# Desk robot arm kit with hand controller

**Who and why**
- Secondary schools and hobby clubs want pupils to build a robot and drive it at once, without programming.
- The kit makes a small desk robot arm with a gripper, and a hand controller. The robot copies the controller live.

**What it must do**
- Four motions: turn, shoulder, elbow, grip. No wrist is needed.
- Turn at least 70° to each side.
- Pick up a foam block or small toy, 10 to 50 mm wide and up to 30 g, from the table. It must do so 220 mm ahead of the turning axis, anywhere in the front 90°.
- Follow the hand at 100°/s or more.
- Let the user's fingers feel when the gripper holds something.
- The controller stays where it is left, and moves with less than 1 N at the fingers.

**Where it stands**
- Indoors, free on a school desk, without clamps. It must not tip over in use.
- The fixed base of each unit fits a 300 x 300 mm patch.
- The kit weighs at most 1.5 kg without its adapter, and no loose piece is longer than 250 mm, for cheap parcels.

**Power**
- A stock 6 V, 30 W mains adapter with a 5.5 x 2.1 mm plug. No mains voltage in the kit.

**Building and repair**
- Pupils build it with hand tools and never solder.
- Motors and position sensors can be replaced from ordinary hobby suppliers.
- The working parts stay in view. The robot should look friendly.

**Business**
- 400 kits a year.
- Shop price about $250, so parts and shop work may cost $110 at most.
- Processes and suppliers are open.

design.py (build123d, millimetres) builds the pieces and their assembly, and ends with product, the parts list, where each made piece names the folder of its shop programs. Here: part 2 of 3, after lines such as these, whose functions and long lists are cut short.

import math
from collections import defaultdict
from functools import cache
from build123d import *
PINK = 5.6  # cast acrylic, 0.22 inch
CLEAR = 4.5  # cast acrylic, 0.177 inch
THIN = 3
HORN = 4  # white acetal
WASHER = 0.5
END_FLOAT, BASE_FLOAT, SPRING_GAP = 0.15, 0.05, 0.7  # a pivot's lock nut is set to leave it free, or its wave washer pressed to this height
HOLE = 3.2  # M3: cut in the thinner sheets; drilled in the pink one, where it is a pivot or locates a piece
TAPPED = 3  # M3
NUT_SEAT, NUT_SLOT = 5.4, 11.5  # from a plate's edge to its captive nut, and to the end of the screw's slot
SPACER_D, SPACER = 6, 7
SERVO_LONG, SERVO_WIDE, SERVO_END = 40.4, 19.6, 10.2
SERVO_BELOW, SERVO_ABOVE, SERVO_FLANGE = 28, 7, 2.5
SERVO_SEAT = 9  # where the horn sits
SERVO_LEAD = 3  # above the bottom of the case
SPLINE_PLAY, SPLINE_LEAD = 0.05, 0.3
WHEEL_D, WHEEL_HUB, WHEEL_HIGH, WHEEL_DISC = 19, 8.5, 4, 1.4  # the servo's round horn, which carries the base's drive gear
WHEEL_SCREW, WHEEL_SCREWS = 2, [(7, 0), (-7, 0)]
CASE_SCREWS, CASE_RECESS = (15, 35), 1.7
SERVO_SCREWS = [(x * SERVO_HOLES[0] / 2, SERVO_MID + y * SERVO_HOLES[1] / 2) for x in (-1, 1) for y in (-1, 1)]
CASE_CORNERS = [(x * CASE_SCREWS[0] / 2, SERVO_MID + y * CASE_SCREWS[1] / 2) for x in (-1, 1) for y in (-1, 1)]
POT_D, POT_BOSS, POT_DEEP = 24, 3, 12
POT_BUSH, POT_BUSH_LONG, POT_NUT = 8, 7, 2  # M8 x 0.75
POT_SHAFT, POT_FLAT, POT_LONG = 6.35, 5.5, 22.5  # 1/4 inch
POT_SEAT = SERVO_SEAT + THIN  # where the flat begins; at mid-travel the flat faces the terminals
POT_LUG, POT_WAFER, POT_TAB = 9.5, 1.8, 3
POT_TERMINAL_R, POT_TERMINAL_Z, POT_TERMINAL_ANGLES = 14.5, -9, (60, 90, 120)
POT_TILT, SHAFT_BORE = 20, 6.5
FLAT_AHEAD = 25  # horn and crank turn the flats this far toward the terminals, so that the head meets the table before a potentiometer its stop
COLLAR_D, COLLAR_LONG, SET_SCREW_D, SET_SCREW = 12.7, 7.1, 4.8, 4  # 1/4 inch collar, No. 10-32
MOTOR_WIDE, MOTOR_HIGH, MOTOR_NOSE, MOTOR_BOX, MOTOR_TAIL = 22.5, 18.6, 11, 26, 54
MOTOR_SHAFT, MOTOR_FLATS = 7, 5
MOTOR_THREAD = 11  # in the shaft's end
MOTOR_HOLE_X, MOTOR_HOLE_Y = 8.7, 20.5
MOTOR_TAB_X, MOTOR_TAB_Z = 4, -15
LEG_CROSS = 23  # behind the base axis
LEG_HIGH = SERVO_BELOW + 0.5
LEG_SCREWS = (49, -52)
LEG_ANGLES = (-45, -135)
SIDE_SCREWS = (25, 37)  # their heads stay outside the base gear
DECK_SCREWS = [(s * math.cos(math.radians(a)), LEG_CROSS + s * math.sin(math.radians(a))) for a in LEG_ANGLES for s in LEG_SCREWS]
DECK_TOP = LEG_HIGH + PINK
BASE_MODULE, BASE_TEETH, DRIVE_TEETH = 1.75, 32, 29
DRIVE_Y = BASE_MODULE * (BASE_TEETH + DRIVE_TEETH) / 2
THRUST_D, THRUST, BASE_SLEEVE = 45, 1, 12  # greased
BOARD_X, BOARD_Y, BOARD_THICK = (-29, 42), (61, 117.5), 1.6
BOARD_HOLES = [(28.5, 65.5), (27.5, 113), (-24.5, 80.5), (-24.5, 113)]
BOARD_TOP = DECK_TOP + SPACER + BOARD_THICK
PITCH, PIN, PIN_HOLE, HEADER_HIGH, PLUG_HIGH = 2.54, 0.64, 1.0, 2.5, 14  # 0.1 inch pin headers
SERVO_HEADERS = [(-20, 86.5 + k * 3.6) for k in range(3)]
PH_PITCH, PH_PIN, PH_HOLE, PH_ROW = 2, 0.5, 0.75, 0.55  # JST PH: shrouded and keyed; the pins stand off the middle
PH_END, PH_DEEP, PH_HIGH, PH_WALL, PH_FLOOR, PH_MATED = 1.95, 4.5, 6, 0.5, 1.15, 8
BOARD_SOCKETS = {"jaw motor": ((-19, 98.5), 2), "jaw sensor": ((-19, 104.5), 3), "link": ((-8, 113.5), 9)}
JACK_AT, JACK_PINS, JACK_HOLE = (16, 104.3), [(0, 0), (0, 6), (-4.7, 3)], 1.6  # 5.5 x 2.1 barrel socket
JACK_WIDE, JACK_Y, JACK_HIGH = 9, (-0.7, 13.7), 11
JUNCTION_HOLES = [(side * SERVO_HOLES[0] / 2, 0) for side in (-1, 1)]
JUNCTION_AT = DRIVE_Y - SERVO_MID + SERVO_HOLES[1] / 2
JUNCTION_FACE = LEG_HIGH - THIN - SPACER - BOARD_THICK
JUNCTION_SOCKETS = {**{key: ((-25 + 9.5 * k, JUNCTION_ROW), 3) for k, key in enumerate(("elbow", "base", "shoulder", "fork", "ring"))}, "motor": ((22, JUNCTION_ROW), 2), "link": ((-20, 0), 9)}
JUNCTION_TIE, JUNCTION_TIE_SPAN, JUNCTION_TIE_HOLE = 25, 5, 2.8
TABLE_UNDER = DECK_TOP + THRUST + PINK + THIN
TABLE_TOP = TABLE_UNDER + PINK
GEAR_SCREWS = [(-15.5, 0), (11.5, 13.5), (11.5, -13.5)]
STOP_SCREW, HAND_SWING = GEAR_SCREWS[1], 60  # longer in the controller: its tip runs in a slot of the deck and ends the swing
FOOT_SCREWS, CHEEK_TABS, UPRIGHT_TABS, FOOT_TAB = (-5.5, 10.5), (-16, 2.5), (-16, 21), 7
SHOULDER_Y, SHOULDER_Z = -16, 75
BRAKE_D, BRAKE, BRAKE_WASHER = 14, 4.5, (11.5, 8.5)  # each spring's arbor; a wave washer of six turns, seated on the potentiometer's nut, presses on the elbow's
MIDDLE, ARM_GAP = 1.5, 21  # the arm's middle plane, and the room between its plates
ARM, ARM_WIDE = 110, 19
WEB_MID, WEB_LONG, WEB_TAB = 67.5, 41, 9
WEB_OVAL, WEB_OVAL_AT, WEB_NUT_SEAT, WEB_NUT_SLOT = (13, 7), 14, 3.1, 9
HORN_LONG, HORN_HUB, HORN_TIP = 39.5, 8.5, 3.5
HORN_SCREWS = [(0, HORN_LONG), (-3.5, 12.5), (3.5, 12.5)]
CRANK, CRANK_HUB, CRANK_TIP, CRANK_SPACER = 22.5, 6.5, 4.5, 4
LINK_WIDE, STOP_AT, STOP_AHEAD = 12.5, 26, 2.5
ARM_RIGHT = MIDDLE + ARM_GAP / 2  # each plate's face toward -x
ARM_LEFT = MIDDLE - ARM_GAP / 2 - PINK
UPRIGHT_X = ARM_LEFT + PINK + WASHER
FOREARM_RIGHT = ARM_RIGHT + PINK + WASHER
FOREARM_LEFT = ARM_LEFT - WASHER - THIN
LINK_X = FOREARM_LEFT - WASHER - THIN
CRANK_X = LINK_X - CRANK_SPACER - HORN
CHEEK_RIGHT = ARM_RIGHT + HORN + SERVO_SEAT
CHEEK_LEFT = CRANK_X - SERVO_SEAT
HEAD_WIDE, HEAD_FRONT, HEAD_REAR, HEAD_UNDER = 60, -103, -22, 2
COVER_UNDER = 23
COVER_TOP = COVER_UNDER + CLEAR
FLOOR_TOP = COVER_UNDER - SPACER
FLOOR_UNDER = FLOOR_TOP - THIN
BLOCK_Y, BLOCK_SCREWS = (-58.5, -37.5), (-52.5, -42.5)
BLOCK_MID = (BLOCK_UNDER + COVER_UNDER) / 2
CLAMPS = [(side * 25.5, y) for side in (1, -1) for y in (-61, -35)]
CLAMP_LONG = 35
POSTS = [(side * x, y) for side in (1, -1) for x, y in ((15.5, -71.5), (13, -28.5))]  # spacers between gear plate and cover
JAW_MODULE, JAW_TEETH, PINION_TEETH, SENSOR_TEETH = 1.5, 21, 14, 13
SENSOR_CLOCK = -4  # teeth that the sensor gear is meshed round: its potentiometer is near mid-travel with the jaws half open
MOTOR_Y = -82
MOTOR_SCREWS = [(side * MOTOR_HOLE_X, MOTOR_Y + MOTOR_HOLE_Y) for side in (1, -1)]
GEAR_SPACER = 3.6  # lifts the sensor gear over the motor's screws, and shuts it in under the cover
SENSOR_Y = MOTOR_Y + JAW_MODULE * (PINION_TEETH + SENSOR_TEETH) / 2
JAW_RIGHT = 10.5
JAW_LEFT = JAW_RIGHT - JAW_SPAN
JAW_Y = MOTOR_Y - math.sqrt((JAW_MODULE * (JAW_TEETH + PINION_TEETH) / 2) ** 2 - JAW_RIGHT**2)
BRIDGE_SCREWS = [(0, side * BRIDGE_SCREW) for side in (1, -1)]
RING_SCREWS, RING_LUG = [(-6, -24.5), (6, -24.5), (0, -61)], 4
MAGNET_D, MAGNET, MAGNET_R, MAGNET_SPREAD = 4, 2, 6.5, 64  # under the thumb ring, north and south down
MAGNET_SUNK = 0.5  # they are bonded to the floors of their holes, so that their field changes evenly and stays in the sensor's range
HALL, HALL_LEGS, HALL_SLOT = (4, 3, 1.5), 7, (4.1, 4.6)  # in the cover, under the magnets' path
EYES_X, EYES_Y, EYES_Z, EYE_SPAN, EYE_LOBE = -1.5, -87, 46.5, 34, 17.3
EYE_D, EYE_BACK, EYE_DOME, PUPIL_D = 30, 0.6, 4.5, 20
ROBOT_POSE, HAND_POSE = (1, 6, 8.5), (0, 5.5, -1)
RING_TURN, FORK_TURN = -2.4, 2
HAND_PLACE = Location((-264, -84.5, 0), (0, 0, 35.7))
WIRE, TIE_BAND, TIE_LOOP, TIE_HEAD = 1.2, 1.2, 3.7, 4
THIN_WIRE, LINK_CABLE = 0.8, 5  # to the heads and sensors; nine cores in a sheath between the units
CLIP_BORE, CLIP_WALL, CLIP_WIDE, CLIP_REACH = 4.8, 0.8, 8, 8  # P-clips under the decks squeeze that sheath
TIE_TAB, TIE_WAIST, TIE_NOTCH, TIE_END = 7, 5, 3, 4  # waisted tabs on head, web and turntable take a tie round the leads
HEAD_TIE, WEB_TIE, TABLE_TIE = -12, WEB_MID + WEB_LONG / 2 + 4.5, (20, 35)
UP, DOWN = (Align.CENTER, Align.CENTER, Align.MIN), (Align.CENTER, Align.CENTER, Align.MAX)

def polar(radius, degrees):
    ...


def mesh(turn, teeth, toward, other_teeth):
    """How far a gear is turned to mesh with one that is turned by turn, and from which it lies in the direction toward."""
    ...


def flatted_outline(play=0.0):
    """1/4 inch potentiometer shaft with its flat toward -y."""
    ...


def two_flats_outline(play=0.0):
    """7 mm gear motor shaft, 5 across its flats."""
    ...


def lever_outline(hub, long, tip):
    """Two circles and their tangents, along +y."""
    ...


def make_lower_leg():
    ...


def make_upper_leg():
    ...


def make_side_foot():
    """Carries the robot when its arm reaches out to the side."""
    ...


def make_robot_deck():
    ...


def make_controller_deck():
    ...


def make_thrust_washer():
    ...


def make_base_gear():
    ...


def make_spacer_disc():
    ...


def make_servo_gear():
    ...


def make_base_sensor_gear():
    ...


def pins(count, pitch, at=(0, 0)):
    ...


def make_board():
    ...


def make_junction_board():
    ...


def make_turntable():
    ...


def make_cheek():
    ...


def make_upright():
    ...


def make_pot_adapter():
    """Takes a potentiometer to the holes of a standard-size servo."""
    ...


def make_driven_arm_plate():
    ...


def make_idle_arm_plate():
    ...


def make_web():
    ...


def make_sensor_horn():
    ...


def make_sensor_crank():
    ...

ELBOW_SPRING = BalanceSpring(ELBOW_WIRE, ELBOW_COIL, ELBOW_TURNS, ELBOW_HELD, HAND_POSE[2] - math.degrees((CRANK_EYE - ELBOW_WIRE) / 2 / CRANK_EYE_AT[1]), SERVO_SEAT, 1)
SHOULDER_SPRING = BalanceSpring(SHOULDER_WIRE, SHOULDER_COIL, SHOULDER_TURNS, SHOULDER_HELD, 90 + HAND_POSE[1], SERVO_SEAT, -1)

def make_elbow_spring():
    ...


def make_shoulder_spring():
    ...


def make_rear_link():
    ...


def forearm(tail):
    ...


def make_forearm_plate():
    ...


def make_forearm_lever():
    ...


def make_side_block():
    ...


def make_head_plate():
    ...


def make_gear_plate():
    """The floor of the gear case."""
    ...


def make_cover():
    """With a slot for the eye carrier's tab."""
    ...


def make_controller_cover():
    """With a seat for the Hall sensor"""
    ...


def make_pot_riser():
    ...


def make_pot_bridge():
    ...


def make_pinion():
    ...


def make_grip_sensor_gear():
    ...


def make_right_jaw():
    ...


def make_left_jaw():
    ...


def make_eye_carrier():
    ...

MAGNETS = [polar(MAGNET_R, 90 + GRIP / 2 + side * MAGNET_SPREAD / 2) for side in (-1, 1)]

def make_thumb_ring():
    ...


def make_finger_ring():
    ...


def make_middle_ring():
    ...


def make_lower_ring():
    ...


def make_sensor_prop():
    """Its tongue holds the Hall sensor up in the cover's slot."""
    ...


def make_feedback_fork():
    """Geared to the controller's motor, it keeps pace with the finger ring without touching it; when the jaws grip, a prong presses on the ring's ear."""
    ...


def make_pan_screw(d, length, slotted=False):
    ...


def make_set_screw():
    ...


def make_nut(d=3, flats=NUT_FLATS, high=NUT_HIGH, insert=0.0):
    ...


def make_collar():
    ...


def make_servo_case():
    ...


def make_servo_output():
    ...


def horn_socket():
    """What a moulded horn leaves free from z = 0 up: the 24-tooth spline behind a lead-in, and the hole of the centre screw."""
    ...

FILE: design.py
def servo_arm(hub, long, tip, holes, hole, socket):
    with BuildPart() as part:
        extrude(lever_outline(hub, long, tip), amount=HORN)
        fillet(part.edges().group_by(Axis.Z)[0] + part.edges().group_by(Axis.Z)[-1], 0.8)
        with Locations(*holes):
            Hole(hole / 2)
        with Locations(socket):
            add(horn_socket(), mode=Mode.SUBTRACT)
    return part.part


def make_servo_horn():
    return servo_arm(HORN_HUB, HORN_LONG, HORN_TIP, HORN_SCREWS, TAPPED, Location((0, 0, HORN), (0, 180, 0)))


def make_servo_crank():
    return servo_arm(CRANK_HUB, CRANK, CRANK_TIP, [(0, CRANK)], HOLE, Location())


def make_round_horn():
    with BuildPart() as part:
        Cylinder(WHEEL_HUB / 2, WHEEL_HIGH, align=UP)
        chamfer(part.edges().group_by(Axis.Z)[0], SPLINE_LEAD)
        with Locations((0, 0, WHEEL_HIGH)):
            Cylinder(WHEEL_D / 2, WHEEL_DISC, align=DOWN)
        with Locations(*WHEEL_SCREWS):
            Hole(WHEEL_SCREW / 2 + 0.1)
        add(horn_socket(), mode=Mode.SUBTRACT)
    return part.part


def make_potentiometer():
    with BuildPart() as part:
        with Locations((0, 0, -POT_DEEP)):
            Cylinder(POT_D / 2, POT_DEEP - POT_BOSS, align=UP)
        fillet(part.edges().group_by(Axis.Z)[0], 1)
        with BuildSketch(Plane.XY.offset(-POT_BOSS)):  # the wafer's edge shows between the can's four tabs
            Circle(POT_D / 2 + 1)
            Circle(POT_D / 2 - 0.5, mode=Mode.SUBTRACT)
            with PolarLocations(POT_D / 2, 4, 45):
                Rectangle(4, POT_TAB, mode=Mode.SUBTRACT)
        extrude(amount=-POT_WAFER, mode=Mode.SUBTRACT)
        with Locations((0, 0, -POT_BOSS)), PolarLocations(POT_D / 2 - 1.4, 4, 45):  # the tabs are folded over it
            Box(2.4, POT_TAB, 0.4, align=UP)
        with Locations((0, POT_D / 2, -POT_BOSS - POT_WAFER)):  # the window behind the terminals
            Box(14, 6, 1.8, align=DOWN, mode=Mode.SUBTRACT)
        with Locations((0, -POT_D / 2, -POT_DEEP)):  # the dent of the end stop
            Cylinder(1.2, 4, align=UP, mode=Mode.SUBTRACT)
        Cylinder(7.5, POT_BOSS, align=DOWN)
        Cylinder(POT_BUSH / 2, POT_BUSH_LONG, align=UP)
        with Locations((POT_LUG, 0, -POT_BOSS)):
            Box(1.2, 2.3, POT_BOSS + 2, align=UP)
        with BuildSketch(Plane.XY.offset(-POT_BOSS)):  # the wafer's tongue
            Circle(POT_TERMINAL_R + 0.5)
            Polygon((0, 0), polar(25, POT_TERMINAL_ANGLES[0] - 12), polar(25, POT_TERMINAL_ANGLES[-1] + 12), align=None, mode=Mode.INTERSECT)
        extrude(amount=-1.5)
        for angle in POT_TERMINAL_ANGLES:
            with BuildSketch(Plane((*polar(POT_TERMINAL_R, angle), POT_TERMINAL_Z), x_dir=(0, 0, 1), z_dir=(*polar(1, angle), 0))):
                Circle(2.2)
                Rectangle(-POT_BOSS - 1 - POT_TERMINAL_Z, 2.5, align=(Align.MIN, Align.CENTER))
                Circle(1, mode=Mode.SUBTRACT)
            extrude(amount=0.25, both=True)
        with Locations((0, 0, -POT_BOSS)):
            Cylinder(POT_SHAFT / 2 + 0.03, POT_LONG, align=UP, mode=Mode.SUBTRACT)
    return part.part


def make_pot_shaft():
    with BuildPart() as part:
        with Locations((0, 0, -POT_BOSS)):
            Cylinder(POT_SHAFT / 2, POT_BOSS + POT_SEAT, align=UP)
        with BuildSketch(Plane.XY.offset(POT_SEAT)):
            add(flatted_outline())
        extrude(amount=POT_LONG - POT_SEAT)
        chamfer(part.edges().group_by(Axis.Z)[-1], 0.4)
    return part.part


def make_gear_motor():
    with BuildPart() as part:
        with BuildSketch() as case:
            with Locations((0, -MOTOR_NOSE)):
                Rectangle(MOTOR_WIDE, MOTOR_NOSE + MOTOR_BOX, align=(Align.CENTER, Align.MIN))
            fillet(case.vertices().group_by(Axis.Y)[0], 5)
            with Locations((MOTOR_HOLE_X, MOTOR_HOLE_Y), (-MOTOR_HOLE_X, MOTOR_HOLE_Y)):
                Circle(HOLE / 2, mode=Mode.SUBTRACT)
        extrude(amount=-MOTOR_HIGH)
        with BuildSketch(Plane.XZ.offset(-MOTOR_BOX)):
            with Locations((0, -MOTOR_HIGH / 2)):
                Circle(10)
                Rectangle(20, MOTOR_HIGH - 1, mode=Mode.INTERSECT)
        extrude(amount=MOTOR_BOX - MOTOR_TAIL)
        with Locations((0, 0, -MOTOR_HIGH)):
            Cylinder(5, 1.2, align=DOWN)
        with Locations((MOTOR_TAB_X, MOTOR_TAIL, MOTOR_TAB_Z), (-MOTOR_TAB_X, MOTOR_TAIL, MOTOR_TAB_Z)):
            Box(2, 3, 0.5)
        Hole(MOTOR_SHAFT / 2 + 0.05)
        with Locations((0, 0, -MOTOR_HIGH / 2)):  # room of the output gear
            Cylinder(9.2, 4.2, mode=Mode.SUBTRACT)
    return part.part


def make_motor_shaft():
    with BuildPart() as part:
        with Locations((0, 0, THIN + WASHER)):
            Cylinder(MOTOR_SHAFT / 2, THIN + WASHER + MOTOR_HIGH + 2, align=DOWN)
        with BuildSketch(Plane.XY.offset(THIN + WASHER + PINK)):
            add(two_flats_outline())
        extrude(amount=-38)
        with Locations((0, 0, -MOTOR_HIGH / 2)):
            Cylinder(9, 4)
        chamfer(part.edges().group_by(Axis.Z)[0] + part.edges().group_by(Axis.Z)[-1], 0.3)
        with Locations((0, 0, THIN + WASHER + PINK)):
            Hole(TAPPED / 2, MOTOR_THREAD)
    return part.part


def make_hall_sensor():
    """A flat TO-92 case, marked face up at z = 0, with its legs bent down: from -x, output (3), ground (2) and supply (1)."""
    with BuildPart() as part:
        Box(*HALL, align=DOWN)
        with Locations(*((x, y, -0.5) for x, y in pins(3, PITCH / 2, (0, HALL[1] / 2)))):
            Box(0.4, 1.2, 0.4, align=(Align.CENTER, Align.MIN, Align.MAX))
            with Locations((0, 1, 0)):
                Box(0.4, 0.4, HALL_LEGS - 0.5, align=DOWN)
    return part.part


def make_eye_dome():
    with BuildPart() as part:
        with BuildSketch(Plane.XZ):
            with BuildLine():
                rim, wall = EYE_D / 2, 0.3
                Polyline((rim - 0.6, 2), (rim - 0.6, wall), (rim, wall), (rim, 0), (rim - 0.6 - wall, 0), (rim - 0.6 - wall, 2 - wall))
                TangentArc((0, EYE_DOME), (rim - 0.6, 2), tangent=(1, 0))
                TangentArc((0, EYE_DOME - wall), (rim - 0.6 - wall, 2 - wall), tangent=(1, 0))
                Line((0, EYE_DOME), (0, EYE_DOME - wall))
            make_face()
        revolve(axis=Axis.Z)
    return part.part


def make_disc(d, high):
    with BuildPart() as part:
        Cylinder(d / 2, high, align=UP)
    return part.part


def make_header():
    with BuildPart() as part:
        Box(3 * PITCH, PITCH, HEADER_HIGH, align=UP)
        with Locations(*((x, y, -3) for x, y in pins(3, PITCH))):
            Box(PIN, PIN, 11.5, align=UP)
    return part.part


def make_servo_plug():
    with BuildPart() as part:
        Box(3 * PITCH, PITCH, PLUG_HIGH, align=UP)
        with Locations(*pins(3, PITCH)):
            Box(PIN - 0.02, PIN - 0.02, 7, align=UP, mode=Mode.SUBTRACT)
    return part.part


def make_socket(count):
    """JST PH: the shroud takes only its own plug, and that only with its key in the wall's gap."""
    wide = (count - 1) * PH_PITCH + 2 * PH_END
    with BuildPart() as part:
        with Locations((0, -PH_ROW)):
            Box(wide, PH_DEEP, PH_HIGH, align=UP)
        with BuildSketch(Plane.XY.offset(PH_FLOOR)):
            with Locations((0, -PH_ROW)):
                Rectangle(wide - 2 * PH_WALL, PH_DEEP - 2 * PH_WALL)
            Rectangle((count - 1) * PH_PITCH - 1, PH_DEEP, align=(Align.CENTER, Align.MIN))
        extrude(amount=PH_HIGH, mode=Mode.SUBTRACT)
        with Locations(*((x, y, -3.4) for x, y in pins(count, PH_PITCH))):
            Box(PH_PIN, PH_PIN, 8.6, align=UP)
    return part.part


def make_keyed_plug(count):
    wide = (count - 1) * PH_PITCH + 2 * PH_END
    with BuildPart() as part:
        with BuildSketch(Plane.XY.offset(PH_FLOOR)):
            with Locations((0, -PH_ROW)):
                Rectangle(wide - 2 * PH_WALL - 0.1, PH_DEEP - 2 * PH_WALL - 0.1)
            Rectangle((count - 1) * PH_PITCH - 1.1, PH_DEEP / 2 - PH_ROW, align=(Align.CENTER, Align.MIN))
        extrude(amount=PH_MATED - PH_FLOOR)
        chamfer(part.edges().group_by(Axis.Z)[0], 0.3)
        with Locations((0, -PH_ROW, PH_MATED)):  # the rim that fingers grip
            Box(wide, PH_DEEP, 1, align=DOWN)
        with Locations(*pins(count, PH_PITCH)):
            Box(PH_PIN - 0.02, PH_PIN - 0.02, PH_HIGH, align=UP, mode=Mode.SUBTRACT)
    return part.part


def make_p_clip():
    with BuildPart() as part:
        with BuildSketch(Plane.XZ):
            with Locations((-CLIP_WIDE / 2, 0)):
                Rectangle(CLIP_REACH + CLIP_WIDE / 2, 2 * CLIP_WALL, align=Align.MIN)
            with Locations((CLIP_REACH, CLIP_BORE / 2 + CLIP_WALL)):
                Circle(CLIP_BORE / 2 + CLIP_WALL)
                Circle(CLIP_BORE / 2, mode=Mode.SUBTRACT)
        extrude(amount=CLIP_WIDE / 2, both=True)
        Hole(HOLE / 2)
    return part.part


def make_tie_head():
    with BuildPart() as part:
        Box(TIE_HEAD, 4.4, 4.4)
        fillet(part.edges(), 0.6)
    return part.part


def make_power_socket():
    with BuildPart() as part:
        with Locations((0, JACK_Y[0])):
            Box(JACK_WIDE, JACK_Y[1] - JACK_Y[0], JACK_HIGH, align=(Align.CENTER, Align.MIN, Align.MIN))
        with Locations(Plane.XZ.offset(-JACK_Y[1]) * Pos(0, 6.5)):  # for a 5.5 x 2.1 barrel plug
            Cylinder(3.15, 10, align=UP, mode=Mode.SUBTRACT)
            with Locations((0, 0, 1)):
                Cylinder(1, 9, align=UP)
        with Locations(*((x, y, -3) for x, y in JACK_PINS)):
            Box(1, 1, 5, align=UP)
    return part.part


# ======================================================================== putting it together

X, Y, Z = Vector(1, 0, 0), Vector(0, 1, 0), Vector(0, 0, 1)
PLACES, BODIES, JOINS, SPRINGS, CABLES = defaultdict(list), {"frame": []}, [], [], []


class Link:
    """A body, and the frame in which its pieces are laid out."""

    def __init__(self, body, frame):
        self.body, self.frame = body, frame

    def on(self, body, at=(0, 0, 0), turn=(0, 0, 0)):
        return Link(body, self.frame * Location(at, turn))

    def point(self, *at):
        return (self.frame * Location(Vector(*at))).position

    def way(self, direction):
        return self.point(direction) - self.frame.position

    def place(self, piece, at, axis=Z, turn=0):
        """A copy with its z along axis; gives the copy's name."""
        PLACES[piece].append(self.frame * Location(Plane(at, x_dir=Y if abs(axis.X) > 0.9 else X, z_dir=axis)) * Rot(0, 0, turn))
        name = f"{piece}-{len(PLACES[piece])}"
        BODIES.setdefault(self.body, []).append(name)
        return name

    def fit(self, steps, piece, at, axis=Z, turn=0, way=None, travel=30):
        """Places a copy and adds its step: it comes along its axis, unless way says otherwise."""
        name = self.place(piece, at, axis, turn)
        self.step(steps, [name], way or axis, travel)
        return name

    def step(self, steps, names, way, travel):
        steps.append({"put": names, "from": list(self.way(way)), "travel": travel})

    def bring(self, steps, name, group, way, travel):
        """Adds a group that was built aside."""
        steps.append({"group": name, "steps": group})
        self.step(steps, ["@" + name], way, travel)

    def bolt(self, steps, length, at, axis, grip, nut="Nut", turn=0):
        """An M3 screw with its head toward axis, and its nut beyond the grip."""
        self.fit(steps, f"Screw M3x{length}", at, axis, travel=length + 2)
        return self.fit(steps, nut, Vector(at) - axis * grip, -axis, turn, travel=max(length - grip, 0) + 2)

    def clip(self, steps, under, turn):
        """A P-clip and its nut on a screw that points down; gives a straight way through the clip's loop."""
        self.fit(steps, "P-clip", under, -Z, -turn, travel=9)
        self.fit(steps, "Nut", Vector(under) - Z * 2 * CLIP_WALL, -Z, travel=7)
        loop = Vector(under) + Vector(*polar(CLIP_REACH, turn), -CLIP_BORE / 2 - CLIP_WALL)
        return [(self, loop + Vector(polar(k * CLIP_WIDE / 2, turn + 90)), Z) for k in (2, 1, -1, -2)]

    def tie(self, steps, at, along, out, band):
        """A cable tie with its head toward out; band lists half of its way round, from the head on."""
        ring = Link(self.body, self.frame * Location(Plane(at, x_dir=out, z_dir=along)))
        top = band[0][0] + TIE_BAND
        ring.fit(steps, "Cable tie", (top - TIE_BAND + TIE_HEAD / 2, 0, 0), way=X, travel=6)
        way = [(top, 0), *band[1:], *((x, -y) for x, y in band[-2:0:-1]), (top, 0)]
        lay([[(self.body, ring.point(x, y, 0)) for x, y in way]], TIE_BAND, ["black"])

    def anchor(self, steps, at, along, out, layers, thick, half=(TIE_WAIST + TIE_BAND) / 2):
        """Ties so many layers of thin wires down on a plate; gives their places before and behind the tie."""
        high, under = layers * (THIN_WIRE + 0.05), -thick - TIE_BAND / 2
        self.tie(steps, at, along, out, [(high + TIE_BAND / 2, 0), (high, half - 0.7), (0, half), (-thick, half), (under, half - 0.7), (under, 0)])
        return [(self, Vector(at) + out * (high / 2 + 0.05) + along * side * 3, X) for side in (-1, 1)]

class Unit:
    """The links of the robot, or of the controller, which has potentiometers for servos and rings for jaws."""

    def __init__(self, prefix, frame, pose):
        yaw, lean, nod = pose
        self.prefix, self.powered, self.named = prefix, not prefix, {}
        self.flat = 0 if self.powered else FLAT_AHEAD
        self.base = Link("frame", frame)
        self.table = self.base.on(prefix + "turntable", turn=(0, 0, yaw))
        self.drive = self.base.on(prefix + "drive gear", (0, DRIVE_Y, 0), (0, 0, mesh(90 + yaw, BASE_TEETH, 90, DRIVE_TEETH)))
        self.arm = self.table.on(prefix + "upper arm", (0, SHOULDER_Y, SHOULDER_Z), (lean, 0, 0))
        self.crank = self.table.on(prefix + "crank", (0, SHOULDER_Y, SHOULDER_Z), (nod, 0, 0))
        self.link = self.crank.on(prefix + "rear link", (0, CRANK, 0), (lean - nod, 0, 0))
        self.forearm = self.arm.on(prefix + "head", (0, 0, ARM), (nod - lean, 0, 0))
        self.head = self.forearm.on(prefix + "head", (MIDDLE, 0, 0))
        turn, geared_turn = (0, 0) if self.powered else (RING_TURN, FORK_TURN)
        pinion_turn = mesh(180 + geared_turn, JAW_TEETH, math.degrees(math.atan2(MOTOR_Y - JAW_Y, -JAW_RIGHT)), PINION_TEETH)
        self.right = self.head.on(prefix + "right jaw", (JAW_RIGHT, JAW_Y, 0), (0, 0, turn))
        self.geared = self.right if self.powered else self.head.on(prefix + "fork", (JAW_RIGHT, JAW_Y, 0), (0, 0, geared_turn))
        self.left = self.head.on(prefix + "left jaw", (JAW_LEFT, JAW_Y, 0))
        self.pinion = self.head.on(prefix + "pinion", (0, MOTOR_Y, 0), (0, 0, pinion_turn))
        self.sensor = self.head.on(prefix + "sensor gear", (0, SENSOR_Y, 0), (0, 0, mesh(pinion_turn, PINION_TEETH, 90, SENSOR_TEETH) + SENSOR_CLOCK * 360 / SENSOR_TEETH))
        self.steps = []
        self.build_base()
        self.build_forearm()
        self.build_head()

    def seat(self, at, axis, turn):
        """The frame of a servo, or of the adapter in its place: the top of the flanges, on the shaft."""
        return Location(Plane(at, x_dir=Y if abs(axis.X) > 0.9 else X, z_dir=axis)) * Rot(0, 0, turn)

    def servo(self, steps, key, seat, output):
        """A servo through a plate's window; seat lies on the plate's far face, output is the shaft's link and place."""
        self.named[key] = [seat.place("Servo case", (0, 0, 0)), output[0].place("Servo output", *output[1:])]
        seat.step(steps, self.named[key], -Z, 15)
        for x, y in CASE_CORNERS:  # they come fitted with the servo, but have steps of their own
            seat.fit(steps, "Case screw", (x, y, CASE_RECESS - SERVO_BELOW), -Z)
        for x, y in SERVO_SCREWS:
            seat.bolt(steps, 12, (x, y, PINK), Z, PINK + SERVO_FLANGE)
        self.named[key + " seat"] = seat

    def potentiometer(self, steps, key, face, shaft):
        """A potentiometer through a 3 mm plate, with its nut."""
        self.named[key] = [face.place("Potentiometer", (0, 0, 0)), shaft[0].place("Potentiometer shaft", *shaft[1:])]
        face.step(steps, self.named[key], -Z, 32)
        face.fit(steps, "Potentiometer nut", (0, 0, THIN), travel=22)
        self.named[key + " seat"] = face

    def joint_unit(self, steps, key, link, at, axis, turn, mover, shaft_at, shaft_turn, flipped=False):
        """The servo of an axis, or the potentiometer on its adapter."""
        seat = Link(link.body, link.frame * self.seat(at, axis, turn))
        if self.powered:
            return self.servo(steps, key, seat, (mover, shaft_at, axis, shaft_turn))
        group = []
        plate = seat.on(seat.body, turn=(0, 180, 0)) if flipped else seat.on(seat.body, (0, 0, -THIN))
        plate.fit(group, "Pot adapter", (0, 0, 0))
        face = seat.on(seat.body, (0, 0, -THIN), (0, 0, 180 + (-POT_TILT if flipped else POT_TILT)))
        self.potentiometer(group, key, face, (mover, Vector(shaft_at) - axis * THIN, axis, shaft_turn))
        seat.bring(steps, self.prefix + key + " sensor", group, -Z, 25)
        for x, y in SERVO_SCREWS:
            if key != "base" or y > 0:  # the base's rear screws come with the junction board
                seat.bolt(steps, 12, (x, y, PINK), Z, PINK + THIN)

    def hub(self, steps, link, at, axis, turn=0):
        """What keeps a horn or gear on its shaft: a screw in the servo's spline, or a collar on the potentiometer's shaft."""
        if self.powered:
            link.fit(steps, "Horn screw", at, axis, travel=9)
            return
        collar = Link(link.body, link.frame * self.seat(at, axis, turn))
        collar.fit(steps, "Steel collar" if axis == Z else "Black collar", (0, 0, 0), travel=10)
        collar.fit(steps, "Set screw", (0, POT_SHAFT / 2 - POT_FLAT - SET_SCREW, COLLAR_LONG / 2), -Y, travel=6)

    def foot_nuts(self, steps, x):
        for y in FOOT_SCREWS:
            self.table.fit(steps, "Nut", (x + PINK / 2, y, TABLE_TOP + NUT_SEAT), way=-X if x < 0 else X, travel=7)

    def pivot_nut(self, steps, link, at, axis, sprung=False):
        """The far end of a pivot: washer and lock nut, and between them a friction spring if it is sprung."""
        names = [link.fit(steps, "Washer", at, axis, travel=9)]
        if sprung:
            names.append(link.fit(steps, "Wave washer", Vector(at) + axis * WASHER, axis, travel=9))
        link.fit(steps, "Lock nut", Vector(at) + axis * (WASHER + (SPRING_GAP if sprung else END_FLOAT)), axis, travel=8)
        return names

    def pivot(self, steps, link, length, x, yz, side, layers, sprung=False):
        """A pivot screw with its head toward side, through a washer and two plates with a nylon washer between them."""
        axis = X * side
        link.fit(steps, "Washer", (x, *yz), axis, travel=3)
        link.fit(steps, f"Screw M3x{length}", (x + side * WASHER, *yz), axis, travel=length + 2)
        return self.pivot_nut(steps, link, (x - side * layers, *yz), -axis, sprung)

    def balance(self, steps, piece, spring, x, axis, mover):
        """A balance spring in a cheek's window: its leg lies in the slit, and its other end in the eye of horn or crank."""
        seat = Link(self.table.body, self.table.frame * self.seat((x, SHOULDER_Y, SHOULDER_Z), axis, 0))
        SPRINGS.append({"copy": seat.fit(steps, piece, (0, 0, 0), travel=22), "from": [seat.body, list(seat.point(spring.start))], "to": [mover.body, list(seat.point(spring.tip))]})

    def foot_screws(self, steps, x):
        for y in FOOT_SCREWS:
            self.table.fit(steps, "Screw M3x16", (x + PINK / 2, y, TABLE_UNDER), -Z, travel=25)

    def build_shoulder(self):
        """The right cheek with its drive and horn."""
        steps, table, arm, outer = [], self.table, self.arm, CHEEK_RIGHT + PINK
        table.fit(steps, "Cheek", (CHEEK_RIGHT, 0, 0), X)
        self.foot_nuts(steps, CHEEK_RIGHT)
        self.joint_unit(steps, "shoulder", table, (outer, SHOULDER_Y, SHOULDER_Z), -X, -90, arm, (outer, 0, 0), 180 + self.flat, flipped=True)
        if not self.powered:
            arm.fit(steps, "Spring arbor", (outer + THIN - POT_BUSH_LONG, 0, 0), -X, travel=17)
            self.balance(steps, "Shoulder spring", SHOULDER_SPRING, outer, -X, arm)
        arm.fit(steps, "Servo horn" if self.powered else "Sensor horn", (ARM_RIGHT + PINK, 0, 0), X, way=-X, travel=12)
        if self.powered:
            self.hub(steps, arm, (ARM_RIGHT + PINK, 0, 0), -X)
        return steps

    def build_arm(self, steps):
        """The upper arm, between the horn and the upright."""
        table, arm, shoulder, upright = self.table, self.arm, (SHOULDER_Y, SHOULDER_Z), []
        arm.fit(steps, "Driven arm plate", (ARM_RIGHT, 0, 0), X, way=-X, travel=8)
        for y, z in HORN_SCREWS:
            arm.fit(steps, "Screw M3x10", (ARM_RIGHT, y, z), -X, travel=12)
        table.fit(upright, "Upright", (UPRIGHT_X, 0, 0), X)
        self.foot_nuts(upright, UPRIGHT_X)
        table.bring(steps, self.prefix + "upright", upright, Z, 10)
        self.foot_screws(steps, UPRIGHT_X)
        arm.fit(steps, "Web", (MIDDLE, PINK / 2, WEB_MID), -Y, way=-X, travel=8)
        table.fit(steps, "Nylon washer", (UPRIGHT_X, *shoulder), -X, travel=3)
        self.named["idle plate"] = arm.fit(steps, "Idle arm plate", (ARM_LEFT, 0, 0), X, way=-X, travel=8)
        for side in (1, -1):
            arm.fit(steps, "Nut", (MIDDLE + side * (ARM_GAP / 2 - WEB_NUT_SEAT), 0, WEB_MID), X * -side, way=-Y, travel=7)
            arm.fit(steps, "Screw M3x14", (MIDDLE + side * (ARM_GAP / 2 + PINK), 0, WEB_MID), X * side, travel=16)
        washers = self.named["shoulder washers"] = self.pivot(steps, table, 20, ARM_LEFT, shoulder, -1, 2 * PINK + WASHER, sprung=not self.powered)
        for k in range(-1 - len(washers), 0):  # washers and nut come in from the front
            steps[k] = {"put": steps[k]["put"], "path": [list(table.way(X * 8.5)), list(table.way(Y * -60))]}

    def build_crank(self):
        """The left cheek with its drive, the crank and the rear link."""
        steps, table, crank, link = [], self.table, self.crank, self.link
        table.fit(steps, "Cheek", (CHEEK_LEFT, 0, 0), X)
        self.foot_nuts(steps, CHEEK_LEFT)
        self.joint_unit(steps, "elbow", table, (CHEEK_LEFT, SHOULDER_Y, SHOULDER_Z), X, -90, crank, (CHEEK_LEFT, 0, 0), -self.flat)
        if not self.powered:
            washer = table.fit(steps, "Arbor wave washer", (CHEEK_LEFT + POT_NUT, SHOULDER_Y, SHOULDER_Z), X, travel=19)
            self.named["brake"] = [crank.fit(steps, "Spring arbor", (CRANK_X - BRAKE, 0, 0), X, travel=17), washer]
            self.balance(steps, "Elbow spring", ELBOW_SPRING, CHEEK_LEFT, X, crank)
        lever = []
        crank.fit(lever, "Servo crank" if self.powered else "Sensor crank", (CRANK_X, 0, 0), X, -90)
        crank.fit(lever, "Screw M3x18", (CRANK_X, CRANK, 0), -X, travel=20)
        crank.fit(lever, "Crank spacer", (CRANK_X + HORN, CRANK, 0), X, travel=16)  # locks the pin in the crank
        link.fit(lever, "Rear link", (LINK_X, 0, 0), X, travel=12)
        self.pivot_nut(lever, crank, (LINK_X + THIN, CRANK, 0), X)
        if not self.powered:  # meets the upper arm before the parallelogram can fold flat
            link.bolt(lever, 18, (LINK_X, -STOP_AHEAD, STOP_AT), -X, THIN)
        crank.bring(steps, self.prefix + "crank", lever, X, 15)
        self.hub(steps, crank, (CRANK_X + HORN, 0, 0), X, -self.flat)
        return steps

    def build_turntable(self):
        steps, table = [], self.table
        table.fit(steps, "Turntable", (0, 0, TABLE_UNDER))
        table.bring(steps, self.prefix + "right cheek", self.build_shoulder(), Z, 10)
        self.foot_screws(steps, CHEEK_RIGHT)
        table.fit(steps, "Spacer disc", (0, 0, TABLE_UNDER - THIN), way=-Z)
        self.named["base gear"] = table.fit(steps, "Base gear", (0, 0, DECK_TOP + THRUST), way=-Z, travel=6)
        for at in GEAR_SCREWS:
            if self.powered or at != STOP_SCREW:
                table.fit(steps, "Screw M3x12", (*at, TABLE_TOP), travel=14)
            else:
                self.named["stop screw"] = table.fit(steps, "Screw M3x18", (*at, TABLE_TOP), travel=20)
        table.fit(steps, "Pivot screw", (0, 0, TABLE_TOP), travel=32)
        table.fit(steps, "Base sleeve", (0, 0, TABLE_UNDER - THIN), -Z, travel=23)
        self.build_arm(steps)
        table.bring(steps, self.prefix + "left cheek", self.build_crank(), Z, 6)
        self.foot_screws(steps, CHEEK_LEFT)
        table.fit(steps, "Thrust washer", (0, 0, DECK_TOP), way=-Z, travel=17)
        return steps

    def build_base(self):
        steps, base, table, drive, seat = [], self.base, self.table, self.drive, LEG_HIGH + SERVO_SEAT
        self.named["deck"] = base.fit(steps, "Robot deck" if self.powered else "Controller deck", (0, 0, LEG_HIGH))
        self.joint_unit(steps, "base", base, (0, DRIVE_Y, LEG_HIGH), Z, 180, drive, (0, 0, LEG_HIGH), 0)
        if self.powered:
            wheel = []
            self.named["drive gear"] = drive.fit(wheel, "Servo gear", (0, 0, seat + WHEEL_HIGH - WHEEL_DISC - THIN))
            drive.fit(wheel, "Round horn", (0, 0, seat), travel=4)
            for at in WHEEL_SCREWS:
                drive.fit(wheel, "Screw M2x4", (*at, seat + WHEEL_HIGH), travel=5)
            drive.bring(steps, "drive gear", wheel, Z, 15)
        else:
            self.build_junction(steps)
            self.named["drive gear"] = drive.fit(steps, "Base sensor gear", (0, 0, seat), travel=15)
        self.hub(steps, drive, (0, 0, seat + (WHEEL_HIGH if self.powered else THIN)), Z)
        legs = []
        for piece, angle in zip(("Lower leg", "Upper leg"), LEG_ANGLES):
            line = base.on("frame", (0, LEG_CROSS, 0), (0, 0, angle))
            line.fit(legs, piece, (0, PINK / 2, 0), -Y, way=Z, travel=LEG_HIGH + 2)
            for s in LEG_SCREWS:
                line.fit(legs, "Nut", (s, 0, LEG_HIGH - NUT_SEAT), -Z, 90, way=Y, travel=7)
        base.bring(steps, self.prefix + "legs", legs, -Z, 32)
        for x, y in DECK_SCREWS:
            base.fit(steps, "Screw M3x16", (x, y, DECK_TOP), travel=17)
        if self.powered:
            self.build_side_feet(steps)
            self.build_board(steps)
        base.bring(steps, self.prefix + "turntable", self.build_turntable(), Z, 18)
        for k, piece in enumerate(("Nylon washer", "Washer", "Lock nut")):
            table.fit(steps, piece, (0, 0, LEG_HIGH - BASE_FLOAT - k * WASHER), -Z, travel=11)
        self.steps += steps

    def build_side_feet(self, steps):
        for side, angle in (("right", 0), ("left", 180)):
            line, foot = self.base.on("frame", (0, LEG_CROSS, 0), (0, 0, angle)), []
            line.fit(foot, "Side foot", (0, PINK / 2, 0), -Y)
            for s in SIDE_SCREWS:
                line.fit(foot, "Nut", (s, 0, LEG_HIGH - NUT_SEAT), -Z, 90, way=Y, travel=7)
            line.bring(steps, side + " side foot", foot, -Z, 32)
            for s in SIDE_SCREWS:
                line.fit(steps, "Screw M3x16", (s, 0, DECK_TOP), travel=17)

    def populate(self, piece, face, sockets):
        """A board, whose parts stand on face, with its keyed sockets; gives the steps and the board's name."""
        steps, self.face, self.sockets = [], face, []
        board = face.fit(steps, piece, (0, 0, -BOARD_THICK))
        for at, count in sockets.values():
            self.sockets.append((face.fit(steps, f"Socket {count}-way", (*at, 0), travel=5), f"Keyed plug {count}-way", (*at, 0)))
        JOINS.extend([socket, board, "solder"] for socket, _, _ in self.sockets)
        return steps, board

    def plug_in(self):
        for socket, plug, at in self.sockets:
            JOINS.append([self.face.fit(self.steps, plug, at, travel=7), socket, "press"])

    def build_board(self, steps):
        base, face = self.base, self.base.on("frame", (0, 0, BOARD_TOP))
        group, board = self.populate("Board", face, BOARD_SOCKETS)
        for at in SERVO_HEADERS:
            self.sockets.append((face.fit(group, "Header 3-way", (*at, 0), travel=5), "Plug 3-way", (*at, HEADER_HIGH)))
            JOINS.append([self.sockets[-1][0], board, "solder"])
        JOINS.append([face.fit(group, "Power socket", (*JACK_AT, 0), travel=5), board, "solder"])
        for at in BOARD_HOLES:
            base.fit(steps, "Spacer", (*at, DECK_TOP), travel=3)
        base.bring(steps, "board", group, Z, 10)
        *plain, clipped = BOARD_HOLES
        for at in plain:
            base.bolt(steps, 20, (*at, BOARD_TOP), Z, BOARD_TOP - LEG_HIGH)
        base.fit(steps, "Screw M3x20", (*clipped, BOARD_TOP), travel=22)
        self.named["link clip"] = base.clip(steps, (*clipped, LEG_HIGH), 180)

    def build_junction(self, steps):
        base, (plain, clipped) = self.base, [(x, JUNCTION_AT) for x, _ in JUNCTION_HOLES]
        for at in (plain, clipped):
            base.fit(steps, "Screw M3x25", (*at, DECK_TOP), travel=27)
            base.fit(steps, "Spacer", (*at, LEG_HIGH - THIN), -Z, travel=18)
        group, _ = self.populate("Junction board", base.on("frame", (0, JUNCTION_AT, JUNCTION_FACE), (180, 0, 0)), JUNCTION_SOCKETS)
        self.named["junction tie"] = base.anchor(group, (JUNCTION_TIE, JUNCTION_AT, JUNCTION_FACE + BOARD_THICK), -Y, Z, 4, BOARD_THICK, JUNCTION_TIE_SPAN / 2)
        base.bring(steps, "junction board", group, -Z, 18)
        base.fit(steps, "Nut", (*plain, JUNCTION_FACE), -Z, travel=9)
        self.named["link clip"] = base.clip(steps, (*clipped, JUNCTION_FACE), 90)

    def build_forearm(self):
        steps, forearm = self.steps, self.forearm
        for side, piece, x in ((1, "Forearm plate", FOREARM_RIGHT), (-1, "Forearm lever", FOREARM_LEFT)):
            inner, half = x + THIN * (side < 0), []
            forearm.fit(half, piece, (x, 0, 0), X)
            forearm.fit(half, "Side block", (x + THIN if side > 0 else x - PINK, 0, 0), X, way=X * side, travel=5)
            for y in BLOCK_SCREWS:
                forearm.bolt(half, 12, (inner + side * (THIN + PINK), y, BLOCK_MID), X * side, THIN + PINK, turn=90)
            self.arm.fit(steps, "Nylon washer", (inner - side * WASHER, 0, ARM), X * side, travel=2)
            forearm.bring(steps, self.prefix + piece.lower(), half, Z, 30)
            self.pivot(steps, self.arm, 16, inner + side * THIN, (0, ARM), side, THIN + WASHER + PINK)
        forearm.fit(steps, "Nylon washer", (LINK_X + THIN, CRANK, 0), X, way=Z, travel=15)
        self.pivot(steps, forearm, 14, LINK_X, (CRANK, 0), -1, 2 * THIN + WASHER)

    def build_cover(self, steps):
        """The cover with its potentiometer."""
        head, face = self.head, COVER_TOP + PINK + THIN
        self.named["cover"] = head.fit(steps, "Cover" if self.powered else "Controller cover", (0, 0, COVER_UNDER))
        head.fit(steps, "Pot riser", (0, SENSOR_Y, COVER_TOP), travel=3)
        head.fit(steps, "Pot bridge", (0, SENSOR_Y, COVER_TOP + PINK), travel=3)
        for x, y in BRIDGE_SCREWS:
            head.fit(steps, "Washer", (x, SENSOR_Y + y, face), travel=2)
            head.fit(steps, "Screw M3x12", (x, SENSOR_Y + y, face + WASHER), travel=14)
        self.potentiometer(steps, "grip", head.on(head.body, (0, SENSOR_Y, face), (0, 180, 0)), (self.sensor, (0, 0, face), -Z, 180))
        self.named["sensor gear"] = self.sensor.fit(steps, "Grip sensor gear", (0, 0, FLOOR_TOP + GEAR_SPACER), way=-Z, travel=10)
        self.sensor.fit(steps, "Gear spacer", (0, 0, FLOOR_TOP), way=-Z, travel=7)

    def build_floor(self):
        """The gear plate with motor and pinion."""
        steps, head, pinion, top = [], self.head, self.pinion, FLOOR_TOP + WASHER + PINK
        head.fit(steps, "Gear plate", (0, 0, FLOOR_UNDER))
        self.named["motor"] = [head.place("Gear motor", (0, MOTOR_Y, FLOOR_UNDER)), pinion.place("Gear motor shaft", (0, 0, FLOOR_UNDER))]
        head.step(steps, self.named["motor"], -Z, 12)
        for x, y in MOTOR_SCREWS:
            head.bolt(steps, 25, (x, y, FLOOR_TOP), Z, THIN + MOTOR_HIGH)
        self.named["pinion"] = pinion.fit(steps, "Pinion", (0, 0, top - PINK), travel=8)
        pinion.fit(steps, "Washer", (0, 0, top), travel=2)
        pinion.fit(steps, "Screw M3x10", (0, 0, top + WASHER), travel=12)
        return steps

    def build_head(self):
        """The cover's screws locate spacers, sleeves and jaws, and the gear plate shuts them in."""
        steps, head, level, pivots = [], self.head, FLOOR_TOP + WASHER, [(x, JAW_Y) for x in (JAW_RIGHT, JAW_LEFT)]
        self.build_cover(steps)
        for at in POSTS:
            head.fit(steps, "Screw M3x18", (*at, COVER_TOP), travel=20)
        if self.powered:
            for at in pivots:
                head.fit(steps, "Screw M3x20", (*at, COVER_TOP), travel=22)
        else:
            self.build_rings(steps)
        for at in POSTS + pivots:
            head.fit(steps, "Spacer" if at in POSTS else "Sleeve", (*at, COVER_UNDER), -Z, travel=20)
        for link, key, piece in ((self.right, "geared", "Right jaw"), (self.left, "left", "Left jaw")) if self.powered else ((self.geared, "geared", "Feedback fork"),):
            link.fit(steps, "Shim", (0, 0, level + PINK), way=-Z, travel=19)
            self.named[key] = link.fit(steps, piece, (0, 0, level), way=-Z, travel=19)
            link.on(head.body).fit(steps, "Shim", (0, 0, FLOOR_TOP), way=-Z, travel=13)
        head.bring(steps, self.prefix + "gear plate", self.build_floor(), -Z, 22)
        for at in POSTS:
            head.fit(steps, "Nut", (*at, FLOOR_UNDER), -Z, 90, travel=6)
        for at in pivots:
            head.fit(steps, "Lock nut", (*at, FLOOR_UNDER), -Z, travel=10)
        head.bring(self.steps, self.prefix + "gripper", steps, Z, 45)
        head.fit(self.steps, "Head plate", (0, 0, HEAD_UNDER), way=-Z, travel=25)
        for at in CLAMPS:
            head.fit(self.steps, "Clamp screw", (*at, COVER_TOP), travel=CLAMP_LONG + 2)
            head.fit(self.steps, "Wing nut", (*at, HEAD_UNDER), -Z, -45 if self.powered else 0, travel=12)
        if self.powered:
            self.build_eyes()

    def build_rings(self, steps):
        """The rings turn freely on their sleeves; a Hall sensor under the thumb ring's two magnets reads their angle, and the motor keeps the fork in step."""
        head, named, under, top, finger, thumb = self.head, self.named, COVER_TOP + WASHER, COVER_TOP + SPACER, [], []
        named["finger"] = self.right.fit(finger, "Finger ring", (0, 0, under))
        self.right.fit(finger, "Middle ring", (0, 0, under - CLEAR), way=-Z, travel=3)
        named["lower ring"] = self.right.fit(finger, "Lower ring", (0, 0, under - CLEAR - PINK), way=-Z, travel=3)
        for at in RING_SCREWS:
            self.right.bolt(finger, 20, (*at, under + PINK), Z, 2 * PINK + CLEAR)
        named["left"] = self.left.fit(thumb, "Thumb ring", (0, 0, under))
        for at in MAGNETS:  # they come bonded into the ring, but have steps of their own
            JOINS.append([self.left.fit(thumb, "Magnet", (*at, under + MAGNET_SUNK), way=-Z, travel=4), named["left"], "glue"])
        for link, key, ring in ((self.right, "finger", finger), (self.left, "thumb", thumb)):
            pin, group = link.on(head.body), []
            pin.fit(group, "Screw M3x30", (0, 0, top + WASHER))
            pin.fit(group, "Washer", (0, 0, top), way=-Z, travel=31)
            pin.fit(group, "Sleeve", (0, 0, top), -Z, travel=31)
            link.fit(group, "Shim", (0, 0, under + PINK), way=-Z, travel=31)
            link.bring(group, key + " ring", ring, -Z, 31)
            pin.fit(group, "Shim" if key == "finger" else "Sensor lid", (0, 0, COVER_TOP), way=-Z, travel=25)
            pin.bring(steps, key + " pivot", group, Z, 25)
        head.fit(steps, "Hall sensor", (JAW_LEFT, JAW_Y + MAGNET_R, COVER_TOP), way=-Z, travel=9)
        head.fit(steps, "Sensor prop", (JAW_LEFT, JAW_Y + MAGNET_R + THIN / 2, COVER_UNDER), -Y, way=-Z, travel=12)

    def build_eyes(self):
        head, eyes = self.head, []
        carrier = head.fit(eyes, "Eye carrier", (0, EYES_Y + THIN, 0), -Y)
        JOINS.append([carrier, self.named["cover"], "glue"])  # two-part acrylic adhesive along its foot
        for x in (EYES_X - EYE_SPAN / 2, EYES_X + EYE_SPAN / 2):
            sunk = EYE_D / 2 - 1 - PUPIL_D / 2  # the loose pupil stays where it lies
            eye = [head.place("Eye back", (x, EYES_Y, EYES_Z), -Y), head.place("Pupil", (x, EYES_Y - EYE_BACK, EYES_Z - sunk), -Y), head.place("Eye dome", (x, EYES_Y - EYE_BACK, EYES_Z), -Y)]
            head.step(eyes, eye, -Y, 5)
            JOINS.append([eye[0], carrier, "glue"])
        head.bring(self.steps, "eyes", eyes, Z, 10)

    def terminals(self, key):
        """The first two points of the wire on each of a potentiometer's lugs: one end, wiper, other end."""
        face = self.named[key + " seat"]
        return [[(face.body, face.point(*polar(POT_TERMINAL_R + out, a), POT_TERMINAL_Z + rise)) for out, rise in ((0.2, 0), (2, 0.5))] for a in POT_TERMINAL_ANGLES]

    def head_wires(self):
        """The leads of the head's motor and sensors: tied to head and web with a loop over the elbow, and on in a bow that is the shoulder's slack."""
        head, arm, table = self.head, self.arm, self.table
        wires = [[(head.body, head.point(side * x, y, z)) for x, y, z in ((MOTOR_TAB_X, MOTOR_Y + MOTOR_TAIL + 1.3, FLOOR_UNDER + MOTOR_TAB_Z), (MOTOR_TAB_X, -24, -2), (5, -20.5, 2), (6, -22, 12), (5.5, -21.5, 17.5), (2, -18.5, 18))] for side in (-1, 1)]
        if not self.powered:
            output, ground, supply = [[(head.body, head.point(x, y + out, COVER_TOP - HALL_LEGS + 0.3)) for out in (0, 3)] for x, y in pins(3, PITCH / 2, (JAW_LEFT, JAW_Y + MAGNET_R + HALL[1] / 2 + 1))]
            legs = [supply, output, ground]  # in the order of every sensor plug: 3.3 V, signal, ground
            wires += joined(legs, ribbon(3, THIN_WIRE, *((head, (x, y, 19.5), Z) for x, y in ((-21.5, -80), (-20.5, -69), (-14.5, -61), (-12, -48), (-4, -32))), (head, (0, -22, 18), X)))
        wires += joined(self.terminals("grip")[::-1], ribbon(3, THIN_WIRE, (head, (0, -36, 41), X), (head, (0, -24, 32), X), (head, (0, -20, 24), X), (head, (0, -18, 18.5), X)))
        layers = math.ceil(len(wires) / 3)
        on_head = head.anchor(self.steps, (0, HEAD_TIE, FLOOR_TOP), Y, Z, layers, THIN)
        on_web = arm.anchor(self.steps, (MIDDLE, PINK / 2, WEB_TIE), -Z, Y, layers, PINK)
        loop = [(arm, (MIDDLE, y, ARM + z), X) for y, z in ((2, 19), (13, 12), (14, 0), (6, -9))]
        bow = [(arm, (2, 6, 80), X), (table, (12, 4, 137), X), (table, (17, 33, 122), X), (table, (18, 42, 98), X), (table, (19, 26, 78), X), (table, (19, 16, 64), X), (table, (19.5, 20, 55), X), (table, (20, 27, 51.2), X)]
        return joined(wires, ribbon(len(wires), THIN_WIRE, *on_head, *loop, *on_web, *bow, columns=3))

    def into_plug(self, at, count, pitch=PH_PITCH, top=PH_MATED):
        """The last two points of each wire of a plug on the unit's board."""
        return [[("frame", self.face.point(x, y, top + rise)) for rise in (3, 0)] for x, y in pins(count, pitch, at)]


def ribbon(count, d, *points, columns=None):
    """Wires side by side, in layers of so many columns; each point is a link, a place on it and the way across."""
    columns, pitch, wires = columns or count, d + 0.05, [[] for _ in range(count)]
    middles = [link.point(at) for link, at, _ in points]
    for n, (link, _, across) in enumerate(points):
        across = link.way(across).normalized()
        up = across.cross(middles[min(n + 1, len(points) - 1)] - middles[max(n - 1, 0)]).normalized() if columns < count else Vector()
        for k, wire in enumerate(wires):
            wire.append((link.body, middles[n] + across * ((k % columns - (columns - 1) / 2) * pitch) + up * ((k // columns - (count - 1) // columns / 2) * pitch)))
    return wires


def joined(*stretches):
    return [sum(wire, []) for wire in zip(*stretches)]


def lay(wires, d, colours):
    for wire, colour in zip(wires, colours):
        runs = [(b - a).normalized() for (_, a), (_, b) in zip(wire, wire[1:])]
        ways = [(before + after).normalized() for before, after in zip([runs[0], *runs], [*runs, runs[-1]])]
        CABLES.append({"d": d, "finish": colour + " plastic", "through": [[body, list(p), list(way)] for (body, p), way in zip(wire, ways)]})


def wire_robot(robot):
    base, table = robot.base, robot.table
    low_tie, high_tie = Vector(2, 76, 62), Vector(-12, 150, 63)
    for at, along, out in ((low_tie, Vector(0, 1, -0.25), Vector(0, 0.25, 1)), (high_tie, Z, X + Y)):
        base.tie(robot.steps, at, along, out, [polar(TIE_LOOP, a) for a in range(0, 181, 45)])
    runs = {
        "base": [(base, (-8, 39.5, 3.5), Y), (base, (-15, 50, 3.5), X + Z), (base, (-14, 85, 3), X), (base, (2, 118, 5), X), (base, (8, 145, 28), X)],
        "shoulder": [(table, (53, 14, 77), Z), (table, (34, 44, 73), Z), (base, low_tie + X * 1.2, Z), (base, (6, 112, 58), Z + X), (base, (1, 138, 54), X)],
        "elbow": [(table, (-60, 14, 76), Z), (table, (-36, 45, 71), Z), (base, low_tie - X * 1.2, Z), (base, (2, 112, 60), Z + X), (base, (-2, 136, 56), X)],
    }
    for k, (key, header) in enumerate(zip(runs, SERVO_HEADERS[::-1])):
        seat, low = robot.named[key + " seat"], SERVO_LEAD - SERVO_BELOW
        across = X if key == "shoulder" else -X
        outlet = [(seat, (0, SERVO_END + 1.5, low), across), (seat, (2 * (key == "base"), SERVO_END + 4.5, low), across)]
        loop = [(base, high_tie - Y * (WIRE * (k - 1.4)), X), (base, (-22, 137 - k, 90 + k), X), (base, (-27, 116 - 2 * k, 99 + 2 * k), X), (base, (-24, header[1] + 5, 86 + k), X)]
        lay(joined(ribbon(3, WIRE, *outlet, *runs[key], *loop), robot.into_plug(header, 3, PITCH, HEADER_HIGH + PLUG_HIGH)), WIRE, ("black", "red", "yellow"))
    # the head's leads
    top, on_table = robot.head_wires(), table.anchor(robot.steps, (*TABLE_TIE, TABLE_TOP), Y, Z, 2, PINK)
    loop = [(base, low_tie, Z), (base, (4, 112, 59), Z + X), (base, (-3, 134, 57), X), (base, high_tie - Y * 1.8, X), (base, (-21, 135, 87), X), (base, (-25, 118, 94), X), (base, (-21, 104, 76), X)]
    plugs = robot.into_plug(*BOARD_SOCKETS["jaw motor"]) + robot.into_plug(*BOARD_SOCKETS["jaw sensor"])
    lay(joined(top, ribbon(5, THIN_WIRE, *on_table, (table, (15, 52, 58), X), columns=3), ribbon(5, THIN_WIRE, *loop), plugs), THIN_WIRE, ["white"] * 5)


def wire_controller(hand):
    """Every sensor and the motor has a lead of its own to the junction board; the loop behind the deck is the slack for the base's swing"""
    table, deck = hand.table, hand.base
    ways = {
        "elbow": [((-49, -24, 58), X), ((-49, -8, 60), X), ((-45, 20, 52), X), ((-42, 31, 50.3), X - Y), ((-32, 34, 50), -Y), ((-6, 33, 50), -Y), ((6, 26, 50.2), -Y), ((15, 25, 50.2), X - Y)],
        "shoulder": [((41, -24, 58), X), ((41, -8, 60), X), ((37, 20, 60), Z), ((29, 27, 62), Z), ((22.5, 24, 59), Z), ((21, 28, 52.5), X)],
    }
    elbow, shoulder = (joined(hand.terminals(key), ribbon(3, THIN_WIRE, *((table, at, across) for at, across in way))) for key, way in ways.items())
    wires = elbow + shoulder + hand.head_wires()
    on_table = table.anchor(hand.steps, (*TABLE_TIE, TABLE_TOP), Y, Z, 4, PINK)
    loop = [(table, (20, 52, 57), X), *((deck, at, X) for at in ((22, 82, 70), (24, 116, 64), (25, 133, 42), (25, 118, 24), (25, 100, 20.5))), *hand.named["junction tie"], (deck, (26.5, 77, 22.5), X), (deck, (26, 70, 17), X)]
    plugs = []
    for key in ("elbow", "shoulder", "motor", "ring", "fork", "base"):
        for above, end in hand.into_plug(*JUNCTION_SOCKETS[key]):
            plugs.append([*(("frame", above[1] + deck.way(Vector(0, y, z))) for y, z in ((-7, 0.5), (-3, -2.8))), above, end])
    lay(joined(wires, ribbon(len(wires), THIN_WIRE, *on_table, *loop, columns=4), plugs), THIN_WIRE, ["white"] * len(wires))
    lay(joined(hand.terminals("base")[::-1], plugs[-3:]), THIN_WIRE, ["white"] * 3)


def wire_link(robot, hand):
    """The sheathed cable between the units, with a keyed plug at each end and a P-clip near each plug"""
    base, deck, floor = robot.base, hand.base, LINK_CABLE / 2 + 0.1
    route = [(deck, (-14, 96, 12.5), Z), *hand.named["link clip"], (deck, (24, 95, 13), Z), (deck, (42, 89, 8), Z), (deck, (53, 78, 4), Z), *((deck, (x, y, floor), Z) for x, y in ((56, 66), (53, 52), (41, 30), (41, 0))),
             *((deck, (s + 5, LEG_CROSS + 5 - s, floor), Z) for s in (60, 90, 104)), *((base, (-s - 5, LEG_CROSS + 5 - s, floor), Z) for s in (102, 88, 60)),
             *((base, (x, y, floor), Z) for x, y in ((-42, 0), (-42, 30), (-50, 45))), (base, (-55, 58, 4), Z), (base, (-53, 73, 11), Z), (base, (-42, 85, 20), Z), (base, (-34.5, 95, 24.3), Z),
             *robot.named["link clip"], (base, (-32, 131, 27), X), (base, (-30, 142, 36), X), (base, (-26, 145, 52), X), (base, (-20, 137, 64), X), (base, (-13, 124, 68), X)]
    lay(ribbon(1, LINK_CABLE, *route), LINK_CABLE, ["white"])
    for unit, sockets, ends in ((hand, JUNCTION_SOCKETS, route[:2]), (robot, BOARD_SOCKETS, route[:-3:-1])):
        (link, end, _), (_, before, _) = ends
        cores = ribbon(9, THIN_WIRE, (link, end, Z.cross(Vector(end) - before)), (link, Vector(end) + (Vector(end) - before).normalized() * 3, Z.cross(Vector(end) - before)), columns=3)
        plug = unit.into_plug(*sockets["link"])
        if unit is hand:
            plug = [[*(("frame", above[1] + deck.way(Vector(0, y, z))) for y, z in ((8, 0), (3, -2.8))), above, last] for above, last in plug]
        lay(joined(cores, plug), THIN_WIRE, ["white"] * 9)


def copies(piece, shape):
    return [place * shape for place in PLACES[piece]]


if __name__ == "__main__":
    robot = Unit("", Location(), ROBOT_POSE)
    hand = Unit("controller ", HAND_PLACE, HAND_POSE)
    wire_robot(robot)
    wire_controller(hand)
    wire_link(robot, hand)
    robot.plug_in()
    hand.plug_in()
    assembly = Compound(children=[
        *copies("Lower leg", make_lower_leg()),  # Lower leg
        *copies("Upper leg", make_upper_leg()),  # Upper leg
        *copies("Side foot", make_side_foot()),  # Side foot
        *copies("Robot deck", make_robot_deck()),  # Robot deck
        *copies("Controller deck", make_controller_deck()),  # Controller deck
        *copies("Thrust washer", make_thrust_washer()),  # Thrust washer
        *copies("Base gear", make_base_gear()),  # Base gear
        *copies("Spacer disc", make_spacer_disc()),  # Spacer disc
        *copies("Servo gear", make_servo_gear()),  # Servo gear
        *copies("Base sensor gear", make_base_sensor_gear()),  # Base sensor gear
        *copies("Board", make_board()),  # Board
        *copies("Junction board", make_junction_board()),  # Junction board
        *copies("Turntable", make_turntable()),  # Turntable
        *copies("Cheek", make_cheek()),  # Cheek
        *copies("Upright", make_upright()),  # Upright
        *copies("Pot adapter", make_pot_adapter()),  # Pot adapter
        *copies("Driven arm plate", make_driven_arm_plate()),  # Driven arm plate
        *copies("Idle arm plate", make_idle_arm_plate()),  # Idle arm plate
        *copies("Web", make_web()),  # Web
        *copies("Servo horn", make_servo_horn()),  # Servo horn
        *copies("Sensor horn", make_sensor_horn()),  # Sensor horn
        *copies("Servo crank", make_servo_crank()),  # Servo crank
        *copies("Sensor crank", make_sensor_crank()),  # Sensor crank
        *copies("Elbow spring", make_elbow_spring()),  # Elbow spring
        *copies("Shoulder spring", make_shoulder_spring()),  # Shoulder spring
        *copies("Rear link", make_rear_link()),  # Rear link
        *copies("Forearm plate", make_forearm_plate()),  # Forearm plate
        *copies("Forearm lever", make_forearm_lever()),  # Forearm lever
        *copies("Side block", make_side_block()),  # Side block
        *copies("Head plate", make_head_plate()),  # Head plate

        *copies("Gear plate", make_gear_plate()),  # Gear plate
        *copies("Cover", make_cover()),  # Cover
        *copies("Controller cover", make_controller_cover()),  # Controller cover
        *copies("Pot riser", make_pot_riser()),  # Pot riser
        *copies("Pot bridge", make_pot_bridge()),  # Pot bridge
        *copies("Pinion", make_pinion()),  # Pinion
        *copies("Grip sensor gear", make_grip_sensor_gear()),  # Grip sensor gear
        *copies("Right jaw", make_right_jaw()),  # Right jaw
        *copies("Left jaw", make_left_jaw()),  # Left jaw
        *copies("Eye carrier", make_eye_carrier()),  # Eye carrier
        *copies("Thumb ring", make_thumb_ring()),  # Thumb ring
        *copies("Finger ring", make_finger_ring()),  # Finger ring
        *copies("Middle ring", make_middle_ring()),  # Middle ring
        *copies("Lower ring", make_lower_ring()),  # Lower ring
        *copies("Feedback fork", make_feedback_fork()),  # Feedback fork
        *copies("Sensor prop", make_sensor_prop()),  # Sensor prop
        *copies("Servo case", make_servo_case()),  # Servo case
        *copies("Servo output", make_servo_output()),  # Servo output
        *copies("Round horn", make_round_horn()),  # Round horn
        *copies("Case screw", make_pan_screw(2, 20)),  # Case screw
        *copies("Gear motor", make_gear_motor()),  # Gear motor
        *copies("Gear motor shaft", make_motor_shaft()),  # Gear motor shaft
        *copies("Potentiometer", make_potentiometer()),  # Potentiometer
        *copies("Potentiometer shaft", make_pot_shaft()),  # Potentiometer shaft
        *copies("Potentiometer nut", make_nut(POT_BUSH, 11, POT_NUT)),  # Potentiometer nut
        *copies("Hall sensor", make_hall_sensor()),  # Hall sensor
        *copies("Magnet", make_disc(MAGNET_D, MAGNET)),  # Magnet
        *copies("Black collar", make_collar()),  # Black collar
        *copies("Steel collar", make_collar()),  # Steel collar
        *copies("Set screw", make_set_screw()),  # Set screw
        *copies("Eye back", make_disc(EYE_D, EYE_BACK)),  # Eye back
        *copies("Pupil", make_disc(PUPIL_D, 0.5)),  # Pupil
        *copies("Eye dome", make_eye_dome()),  # Eye dome
        *copies("Header 3-way", make_header()),  # Header 3-way
        *copies("Plug 3-way", make_servo_plug()),  # Plug 3-way
        *copies("Socket 2-way", make_socket(2)),  # Socket 2-way
        *copies("Socket 3-way", make_socket(3)),  # Socket 3-way
        *copies("Socket 9-way", make_socket(9)),  # Socket 9-way
        *copies("Keyed plug 2-way", make_keyed_plug(2)),  # Keyed plug 2-way
        *copies("Keyed plug 3-way", make_keyed_plug(3)),  # Keyed plug 3-way
        *copies("Keyed plug 9-way", make_keyed_plug(9)),  # Keyed plug 9-way
        *copies("Power socket", make_power_socket()),  # Power socket
        *copies("P-clip", make_p_clip()),  # P-clip
